Subject: Flat suction cup for rough surfaces

Hello,

We supply gripping components to machine builders, who fit them into their own robot grippers. Several of them handle tread plate, split stone tile and sawn timber, and ordinary cups leak on these. Please design a flat vacuum suction cup for us. We expect to sell 2,000 a year. It is a middle-priced industrial part: buyers compare prices, but a dropped tile costs them more than a cup.

The cup must hold 60 N at -20 kPa, 150 N at -60 kPa and 220 N at -90 kPa. The working payload is 7.6 kg at -60 kPa with a safety factor of two. Work is lifted and carried flat. It can have 1 mm of surface relief, or lie 2° out of square to the cup. Nothing hard may touch it.

The cup screws on to a sprung stem, which takes up the robot's over-travel. The stem has a G1/8 male thread to ISO 228-1, 7 mm long, so the cup needs the female port. A washer on the stem seals against the top of the cup, and fitters tighten the joint to 8 N m. Air is drawn through the stem by a hose of 6 mm bore, and the work is released by venting.

Our customers set cups in rows at 70 mm pitch, and neighbours must not touch. Keep the cup under 20 mm from the stem's sealing face to the work, and under 75 g, because robots carry many of them. The space to be evacuated should stay below 25 cm³ so that the grip comes quickly.

The cups work in water, stone dust and sunlight, but not in oil. The sealing part will wear. An operator must be able to change it by hand at the machine, without tools or glue.

Regards,
Purchasing, gripping components

# The design

## What the vacuum has to hold

Holding force is pressure times the area inside the sealing line. 220 N at -90 kPa needs a circle of 56 mm, and 150 N at -60 kPa needs 56 mm too. 60 N at -20 kPa is the hard one: √(4 × 60 / (π × 0.02)) = 61.8 mm.

The 70 mm pitch caps the outside. I choose a seal ring 7 mm wide and 67.5 mm outside, with its crest at 62.5 mm, 1 mm outward of the ring's middle. Stretched on its seat, the crest comes to 63 mm and the outside to at most 68 mm, which leaves 2 mm between neighbours. At -90 kPa the air presses the cup on the work with 0.09 × π × 63² / 4 = 281 N. This is the working load on the ring and the plate's rim.

A crest in the middle of this ring would be at 61 mm as fitted and hold 0.02 × π × 61² / 4 = 58 N at -20 kPa, or about 57 N with the crown leaning inward. A larger ring with a middle crest of 62 mm would bring the outside to about 69 mm and leave 1 mm for two squeezed rings to bulge into. I keep the 2 mm and set the crest outward on its base instead: 0.02 × π × 63² / 4 = 62 N, or about 61 N with the same inward lean. That is 1 N to spare on a guessed lean, so the hold at -20 kPa has to be measured, and with it the lean and bulge of the steeper outer flank.

## A seal that sinks into the surface

The seal must follow 1 mm of relief, yet something has to grip the plate without glue.

| Option | At the brief's limits | Result |
|---|---|---|
| Thin lip | Bridges the steep side of a 1 mm ridge and leaves a leak path | Out |
| Solid rubber ring, 70 Shore A | 281 N over 190 × 5.2 mm is 0.28 MPa; at 5.5 MPa modulus a 5.8 mm crown gives 0.3 mm | Too stiff |
| Ring all of sponge | Gives enough, but its foot has about a fifth of the solid rubber's stiffness | Poor hold in the plate |
| Sponge crown on a firm base | Each compound does one job | Chosen |

The crown is 6.6 mm wide and 5.8 mm high, in closed-cell sponge of about 30 Shore A. Its section is two quarters of ellipses that meet at the crest, 4.3 mm wide on the inner side and 2.3 mm on the outer. At a modulus near 1.1 MPa, 0.28 MPa squeezes it by 26%, or 1.5 mm. With the rounded crest and the root counted I estimate 1.7 mm. I allow 3 mm of give in all, so 1.3 mm remains for high spots. The full stroke takes an estimated 600 N, so ordinary picks stay well short of it.

Both compounds are EPDM. It stands water, sunlight and ozone; its weakness is oil, which the brief excludes.

## Keeping the ring in while the vacuum rolls it

Outside air pushes the crown inward. The section turns, and the outer edge of the ring's back tries to leave the plate. That decides where the catch goes.

- **Glue** rules out a change by hand.
- **A clamp ring with screws** needs a tool and more parts.
- **A bead in the ring's bore** holds the side that stays down and leaves the lifting side free.
- **A foot caught at its outer side** holds where the ring lifts. I choose this.

The foot is 2 mm high and sits in a groove 2.2 mm deep, so the ring's back reaches the land before the foot touches the floor. The 53.5 mm bore stretches on to a 54 mm seat. At the lip the foot is 4.4 mm wide in a 4 mm gap, and this squeeze of about a tenth makes the air seal. The bead reaches 0.4 mm behind the 62 mm lip as moulded, and about 0.65 mm once the seat has stretched the ring.

## The plate: stiff, light and threaded

Steel would make the 19.1 cm³ plate weigh 150 g, twice the limit for the whole cup. Aluminium makes it 52 g.

The port has 5 mm of metal round it, 4.5 mm between the countersinks. Tightening to 8 N m gives about 8,000 / (0.2 × 9.73) = 4,100 N. If half the thread's cylinder carries it, 4,100 / (π × 9.73 × 4.5 / 2) = 60 MPa of shear. 6061-T6 takes that; a common moulded plastic would not. The lifted load, at most an estimated 245 N before the cup lets go, adds about 4 MPa.

The plate has to be held against the same 8 N m. A hand on the smooth rim would need 8,000 / 33.75 = 237 N of friction, too much to count on. So the fitting face has two blind holes for a pin spanner with 4 mm pins, 4.2 mm wide, 4 mm deep and 35 mm apart. Each pin pushes with 8,000 / 35 = 229 N, about 14 MPa on the wall of its hole. Between them the holes leave a 30 mm circle clear for the washer and the stem.

Under the port a recess, 19.5 mm across and 3.5 mm deep, shortens the tapped length and takes out about 2 g. A 7 mm stem ends inside it, at least 1.5 mm short of the chamber's ceiling.

The weakest section is the 1.2 mm web over the ring groove. Taken as a plain cantilever from the seat wall, with the load at the middle of the land: 281 / (π × 54) × 5.6 = 9.3 N mm per mm, and 6 × 9.3 / 1.2² = 39 MPa. At 600 N it is 83 MPa, against a yield near 275 MPa. But the load returns with every pick and the groove's corners are drawn sharp, so fatigue at that notch has to be worked out before release; the ring's 0.8 mm heel leaves room for a radius at the seat wall. The metal is thinnest, 1.0 mm, between the undercut and the rim's chamfer, but there the lever is short.

The shoulder round the fitting face stands 2 mm lower than it, which saves about 9.5 g.

## Sixteen millimetres of height

From the work upward: crown 5.8 mm, base 4.8 mm, and metal from the land to the fitting face 5.4 mm. The plate's centre hangs 3.1 mm below the land. It forms the ring's seat and fills space that would otherwise have to be evacuated. The ceiling is 7.5 mm above the work when the ring is free and 4.5 mm above it at full give.

## Making 2,000 a year

| Piece | Material | Process | What it asks of the shape |
|---|---|---|---|
| Plate | Aluminium 6061-T6, black anodised | Turned from 70 mm bar, groove opened and spanner holes drilled on the mill | Round but for the two spanner holes; a groove wide enough for a cutter and an undercutting tool |
| Ring base | Solid EPDM, about 70 Shore A | Compression moulded, endless | Rounded bead that strips from the mould |
| Ring crown | Foam: EPDM sponge with a moulded skin | Blown and cured on the hot base | 0.2 mm ledges on which the mould shuts |

Die casting the plate needs a costly tool for this number, and the undercut would still have to be cut. An extruded, spliced ring puts a joint across the seal. Bending a 7 mm wide profile to a 60.5 mm circle also strains its edges by 7 / 60.5 = 12%, and the inner side wrinkles.

One mould plate with two lids makes the ring. The first lid forms a channel in the base; the second forms the crown, whose root fills that channel. The mould parts at the ledges, so no flash crosses the crest.

Nothing is bought in. The cup has no cable or hose of its own. Air leaves through the bore of the stem, which opens into the recess.

## Assembly and changing the ring

1. Mould the base, cure the crown on it, strip the ring out and trim it.
2. Gauge the plate's thread and clean the groove.
3. Wet the foot with alcohol and push the ring over the seat's lead-in.
4. Thumb the foot in, working round from one place so that air escapes, until the back lies on the land.
5. Check height and leakage on a smooth plate.

To change a ring, the operator rolls it outward from one place, wipes the groove and repeats steps 3 and 4.

## Check against the brief

| Target | Verdict |
|---|---|
| 60 N at -20 kPa | To be tested; 62 N on the full crest circle, about 61 N with the crown leaning inward, a very thin margin |
| 150 N at -60 kPa | To be tested; about 170 N estimated |
| 220 N at -90 kPa | To be tested; about 245 N estimated, a margin of a tenth |
| 7.6 kg, factor of two | To be tested; the estimate gives 170 / (7.6 × 9.81) = 2.3 |
| 1 mm relief | 1.3 mm of give remains for high spots at full vacuum; hollows of 1 mm are open, as the squeeze under payload is only about 0.7 mm (next row); sealing to be tested |
| 2° out of square | Give is enough at -90 kPa before lifting: 1.7 ± 1.1 mm across the crest. At -60 kPa with 7.6 kg hanging the squeeze is in proportion (187 - 75) / 281 × 1.7 = 0.7 mm, too little if the work stays tilted. This and the 1 mm hollows need a softer and taller crown before release; sealing to be tested |
| Nothing hard on the work | Met, at full give the metal is 4.5 mm clear of flat work and 3.5 mm clear of a 1 mm high spot |
| G1/8 port, 8 N m | The thread takes it, at about 60 MPa, and a pin spanner in the fitting face holds the plate; the spanner's room round a fitted stem has to be checked |
| 70 mm pitch | Met at rest, 2 mm between rings; bulge of squeezed crowns to be tested |
| Under 20 mm | Met, 16 mm |
| Under 75 g | Met, 64 g |
| Under 25 cm³ | Met, 19.4 cm³ |
| Water, dust, sunlight | EPDM and anodising suit them; wear to be tested |
| Ring changed by hand | No tool or glue needed; effort to be tested |
| Middle price | Not costed |

Trade-offs, and what stays open:

- Tilt and relief share the same 3 mm, so the cup can't take 2° and 1 mm together at full vacuum.
- How hard the stem must press to close the seal on tilted work is still to be tested. In proportion it is about 281 × 1.1 / 1.7 = 180 N. The buyer has to tell us what the stem's spring gives; if it is less, the crown must be softer.
- The cup has no side-load rating, yet a robot that brakes hard could throw off a tile. The side force at which the work slips must be measured at -60 kPa with 7.6 kg hanging, on wet and dusty work, and the cup rated at half of it.
- A wet foot holds less than a dry one, an estimated 130 N straight out against 350 N. Release should stay with venting: a blow-off of about 0.4 bar could push a wet ring out.

Neither cup nor spare ring is released until the crown is reworked, fatigue at the plate's groove is worked out, the cup has held 60, 150 and 220 N at their pressures, and the side load is rated.

design.py (build123d, millimetres) builds the pieces and their assembly, and ends with product, the parts list, where each made piece names the folder of its shop programs. Its other words: bodies: what moves as one, the first standing still; joins: how the copies of a body hold; joints: a tree, each at 0 in the pose drawn; holds_by: the pair that keeps a setting, or hand, or load; springs: their two ends; order: each copy with the way it comes from, and how far; show: about six seconds of the product at work; beside: lies by the product; part_of: the larger machine; in_place: wound, tied or threaded where it sits; carries: the load of its use; yearly: how many are made in a year; spec: the ratings, loads, sizes and flows of such a product; turn: leaves its place by turning; tools: tool points with their payload.

FILE: design.py
"""Flat vacuum suction cup, size 60, G1/8 female: a turned aluminium plate with a replaceable EPDM profile ring."""
from math import pi, radians, tan

from build123d import *


# Cup
outer_d = 67.5
free_height = 16
stroke = 3  # greatest give of the ring
tilt = 2.7  # degrees: the whole give at one side of the crest circle
vacuum = 0.9  # bar below the outside air
payload = 7.6  # kg: 150 N at -60 kPa, with a safety factor of two
cup_grams = 64
cup_spacing = 69.3

# Plate: z = 0 is the ceiling of the vacuum chamber
plate_height = 8.5
boss_d = 46  # fitting face
boss_height = 2  # its flank stands at 45 degrees
rim_chamfer = 2
rim_height = 1.4
edge_break = 0.2
recess_d = 19.5
recess_mouth_d = 22
recess_depth = 3.5
recess_r = 0.8
port_d = 9.728  # G1/8 to ISO 228-1, major diameter
port_pitch = 0.907  # 28 threads an inch
port_mouth_d = 10.2  # countersunk at 90 degrees
spanner_pitch = 35  # two blind holes in the fitting face, for a pin spanner with 4 mm pins
spanner_hole_d = 4.2
spanner_hole_depth = 4

# Ring groove in the plate: the vacuum rolls the ring inward, so the lip catches it at the outer side
seat_d = 54  # inner wall, on which the ring seals
lead_in = 0.5
lead_angle = 30
groove_width = 4  # between seat and lip
groove_depth = 2.2  # behind the land
lip_chamfer = 0.5  # leads the ring's bead in
lip_throat = 0.2
undercut = 0.7  # behind the lip, with a flank of 45 degrees

# Ring: z = 0 is where the sponge crown is cured to the firm base
# It is drawn as moulded; the seat stretches it by 0.5 across and the lip squeezes its foot by a tenth
ring_width = 7
crown_height = 5.8  # a quarter of an ellipse at each side of the crest
crest_shift = 1  # outward from the ring's middle: a wider crest circle in the same outside
shut_off = 0.2  # ledge of the base at each side of the crown, on which the crown's mould closes
root_width = 4.5  # channel in the base that keys the sponge
root_depth = 2
foot_height = 2  # stands on the ring's back and snaps into the groove
barb = 0.5  # from the lip to where the flanks of the foot's bead meet
bead_rise = 1.2  # from the ring's back
bead_angle = 30  # both flanks, from the axis
bead_r = 0.6
neck_r = 0.4  # at the root and the nose of the foot
heel_r = 0.8  # leads the bore on to the seat

shoulder_z = plate_height - boss_height
rim_z = shoulder_z - rim_chamfer
land_z = rim_z - rim_height
boss_foot_d = boss_d + 2 * boss_height
shoulder_d = outer_d - 2 * rim_chamfer
lead_d = seat_d - 2 * lead_in * tan(radians(lead_angle))
lip_d = seat_d + 2 * groove_width
lip_mouth_d = lip_d + 2 * lip_chamfer
undercut_d = lip_d + 2 * undercut
throat_z = land_z + lip_chamfer + lip_throat
undercut_z = land_z + foot_height
groove_z = land_z + groove_depth
chamber_height = free_height - plate_height
ring_d = outer_d
middle_d = ring_d - ring_width
crest_d = middle_d + 2 * crest_shift
ring_bore = middle_d - ring_width
base_height = chamber_height + land_z - crown_height
bead_z = base_height + bead_rise
foot_z = base_height + foot_height
bead_d = lip_d + 2 * barb
neck_d = bead_d - 2 * bead_rise * tan(radians(bead_angle))
nose_d = bead_d - 2 * (foot_height - bead_rise) * tan(radians(bead_angle))
cup_x = -cup_spacing / 2
vacuum_force = round(vacuum / 10 * pi * (seat_d + ring_width + 2 * crest_shift) ** 2 / 4)  # on the fitted crest circle


def round_edge(piece, d, z):
    """The circular edge of diameter d at height z."""
    circles = piece.edges().filter_by(GeomType.CIRCLE)
    return circles.filter_by(lambda e: abs(2 * e.radius - d) < 0.01 and abs(e.arc_center.Z - z) < 0.01)


def make_plate():
    with BuildPart() as plate:
        # Body: ring seat, land, rim, shoulder and boss
        with BuildSketch(Plane.XZ):
            Polygon(
                (0, 0),
                (lead_d / 2, 0),
                (seat_d / 2, lead_in),
                (seat_d / 2, land_z),
                (outer_d / 2, land_z),
                (outer_d / 2, shoulder_z),
                (boss_foot_d / 2, shoulder_z),
                (boss_d / 2, plate_height),
                (0, plate_height),
                align=None,
            )
        revolve(axis=Axis.Z)
        chamfer(round_edge(plate, outer_d, shoulder_z), rim_chamfer)
        chamfer(round_edge(plate, outer_d, land_z), edge_break)

        # Ring groove, undercut behind the lip of the rim
        with BuildSketch(Plane.XZ):
            Polygon(
                (seat_d / 2, land_z),
                (lip_mouth_d / 2, land_z),
                (lip_d / 2, land_z + lip_chamfer),
                (lip_d / 2, throat_z),
                (undercut_d / 2, throat_z + undercut),
                (undercut_d / 2, undercut_z),
                (lip_d / 2, undercut_z),
                (lip_d / 2, groove_z),
                (seat_d / 2, groove_z),
                align=None,
            )
        revolve(axis=Axis.Z, mode=Mode.SUBTRACT)

        # Recess in the ceiling, which clears the end of the stem
        with Locations(-Plane.XY):
            Hole(recess_d / 2, recess_depth)
        chamfer(round_edge(plate, recess_d, 0), (recess_mouth_d - recess_d) / 2)
        fillet(round_edge(plate, recess_d, recess_depth), recess_r)

        # G1/8 vacuum port, countersunk at both ends; its 5 mm of thread take a fitting tightened to 8 N m
        with Locations((0, 0, plate_height)):
            Hole(port_d / 2)
        chamfer(round_edge(plate, port_d, plate_height) + round_edge(plate, port_d, recess_depth), (port_mouth_d - port_d) / 2)

        # Blind holes for the pin spanner that holds the plate while the fitting is tightened
        with Locations((-spanner_pitch / 2, 0, plate_height), (spanner_pitch / 2, 0, plate_height)):
            Hole(spanner_hole_d / 2, spanner_hole_depth)
    return plate.part


def root_section():
    """Section of the crown's root, and of the channel that it fills."""
    with BuildSketch(Plane.XZ) as section:
        with BuildLine():
            arc = ThreePointArc(((middle_d - root_width) / 2, 0), (middle_d / 2, root_depth), ((middle_d + root_width) / 2, 0))
            Line(arc @ 1, arc @ 0)
        make_face()
    return section.sketch


def make_ring_base():
    """The ring's firm back, solid EPDM, which snaps into the plate."""
    with BuildPart() as base:
        # Band, and on its back the foot with the bead that catches behind the plate's lip
        with BuildSketch(Plane.XZ):
            Polygon(
                (ring_bore / 2, 0),
                (ring_d / 2, 0),
                (ring_d / 2, base_height),
                (neck_d / 2, base_height),
                (bead_d / 2, bead_z),
                (nose_d / 2, foot_z),
                (ring_bore / 2, foot_z),
                align=None,
            )
        revolve(axis=Axis.Z)
        fillet(round_edge(base, ring_d, base_height), edge_break)
        fillet(round_edge(base, neck_d, base_height) + round_edge(base, nose_d, foot_z), neck_r)
        fillet(round_edge(base, bead_d, bead_z), bead_r)
        fillet(round_edge(base, ring_bore, foot_z), heel_r)

        # Channel for the root of the crown
        revolve(root_section(), axis=Axis.Z, mode=Mode.SUBTRACT)
    return base.part


def make_ring_crown():
    """The ring's seal and spring, skinned closed-cell EPDM sponge, which sinks into the work's texture."""
    with BuildPart() as crown:
        # Rounded band that meets the work: the wide quarter inside the crest, then the steep one outside it
        for shift, cut_side in ((crest_shift, Align.MIN), (-crest_shift, Align.MAX)):
            with BuildSketch(Plane.XZ):
                with Locations((crest_d / 2, 0)):
                    Ellipse(ring_width / 2 - shut_off + shift, crown_height)
                    Rectangle(2 * ring_width, 2 * crown_height, align=(Align.CENTER, Align.MIN), mode=Mode.SUBTRACT)
                    Rectangle(2 * ring_width, 3 * crown_height, align=(cut_side, Align.CENTER), mode=Mode.SUBTRACT)
            revolve(axis=Axis.Z)

        # Root, which fills the channel of the base
        revolve(root_section(), axis=Axis.Z)
    return crown.part


if __name__ == "__main__":
    plate, ring_base, ring_crown = make_plate(), make_ring_base(), make_ring_crown()
    on_ring = Location((cup_x, 0, 0))
    on_boss = Location((cup_x + cup_spacing, 0, free_height), (180, 0, 0))
    plate_place = Location((0, 0, chamber_height))
    ring_place = Location((0, 0, crown_height))
    assembly = Compound(children=[
        on_ring * plate_place * plate,  # Plate-1
        on_ring * ring_place * ring_base,  # Ring base-1
        on_ring * ring_place * ring_crown,  # Ring crown-1
        on_boss * plate_place * plate,  # Plate-2
        on_boss * ring_place * ring_base,  # Ring base-2
        on_boss * ring_place * ring_crown,  # Ring crown-2
    ])

product = {
    "name": "Flat vacuum suction cup G1/8 female",
    "yearly": 2000,
    "part_of": "robot vacuum gripper",
    "pieces": {
        "Plate": {"folder": "plate", "material": "aluminium 6061-T6", "finish": "black anodised",
                  "threads": [{"male": False, "d": port_d, "pitch": port_pitch, "from": [0, 0, plate_height], "to": [0, 0, recess_depth]}]},
        "Ring base": {"folder": "ring_base", "material": "rubber EPDM", "finish": "#303032 rubber"},  # 70 Shore A
        "Ring crown": {"folder": "ring_crown", "material": "foam", "finish": "#8c8c90 rubber"},
    },
    # Only the crest lies still on the work; the crown's root moves with the base to which it is cured
    "bodies": {"seal": ["Ring crown-1"], "plate": ["Plate-1", "Ring base-1"]},
    "beside": ["Plate-2", "Ring base-2", "Ring crown-2"],
    # Base and crown are cured into one spare part. Wetted, its foot is thumbed or rolled into the groove at about 2 N a mm of its length;
    # dry, it holds over 300 N straight out, and is rolled outward by hand from one place to change it
    "joins": [
        ["Ring crown-1", "Ring base-1", "overmould"],
        ["Ring base-1", "Plate-1", "snap"],
        ["Ring crown-2", "Ring base-2", "overmould"],
        ["Ring base-2", "Plate-2", "snap"],
    ],
    # Nothing is driven: the vacuum squeezes the sponge, evenly or more at one side.
    # The sponge is relaxed off the work. Full vacuum squeezes the ring by 1.7, 29% of the crown; the rest of the give takes the work's high spots.
    # Its rising stiffness ends the stroke, at about 600 N, with the ceiling 4.5 clear.
    # The cup tilts about any diameter, and tilt and stroke share the same 3 mm of give
    "joints": [{"name": "give", "type": "turn-slide", "on": "seal", "moves": "plate", "at": [cup_x, 0, crown_height], "axis": [0, 0, -1], "about": [0, 1, 0],
                "range": {"slide": [0, stroke], "turn": [-tilt, tilt]}, "holds_by": "load"}],
    # The spring is the sponge itself, all round the crest circle
    "springs": [{"copy": "Ring crown-1", "from": ["seal", [cup_x, 0, 0]], "to": ["plate", [cup_x, 0, crown_height]]}],
    "tools": [{"on": "Plate-1", "at": [cup_x, 0, 0], "payload_kg": payload}],
    "carries": [{"on": ["Plate-1"], "newtons": vacuum_force}],  # the outside air presses the plate on the ring; the payload relieves it
    "order": [
        {"put": ["Ring base-1"]},
        {"put": ["Ring crown-1"], "in_place": "poured"},
        {"put": ["Plate-1"], "from": [0, 0, 1], "travel": 15},
        {"put": ["Plate-2"], "from": [0, 0, 1], "travel": 25},
        {"group": "second ring", "steps": [{"put": ["Ring base-2"]}, {"put": ["Ring crown-2"], "in_place": "poured"}]},
        {"put": ["@second ring"], "from": [0, 0, 1], "travel": 15},
    ],
    "show": [
        {"move": {"give.slide": stroke / 2, "give.turn": tilt}, "seconds": 1},
        {"move": {"give.turn": -tilt}, "seconds": 1.2},
        {"move": {"give.slide": stroke, "give.turn": 0}, "seconds": 1},
        {"move": {"give.slide": stroke}, "seconds": 1.5},
        {"move": {"give.slide": 0}, "seconds": 1},
    ],
    "spec": {  # of one cup
        "size": [outer_d, outer_d, free_height],
        "grams": cup_grams,
        "mates": [["Plate-1", "G1/8"]],
        "flows": [{"of": "air", "bar": -vacuum, "in": [cup_x, 0, chamber_height / 2], "out": [cup_x, 0, free_height - 1], "bore": 6}],
    },
}
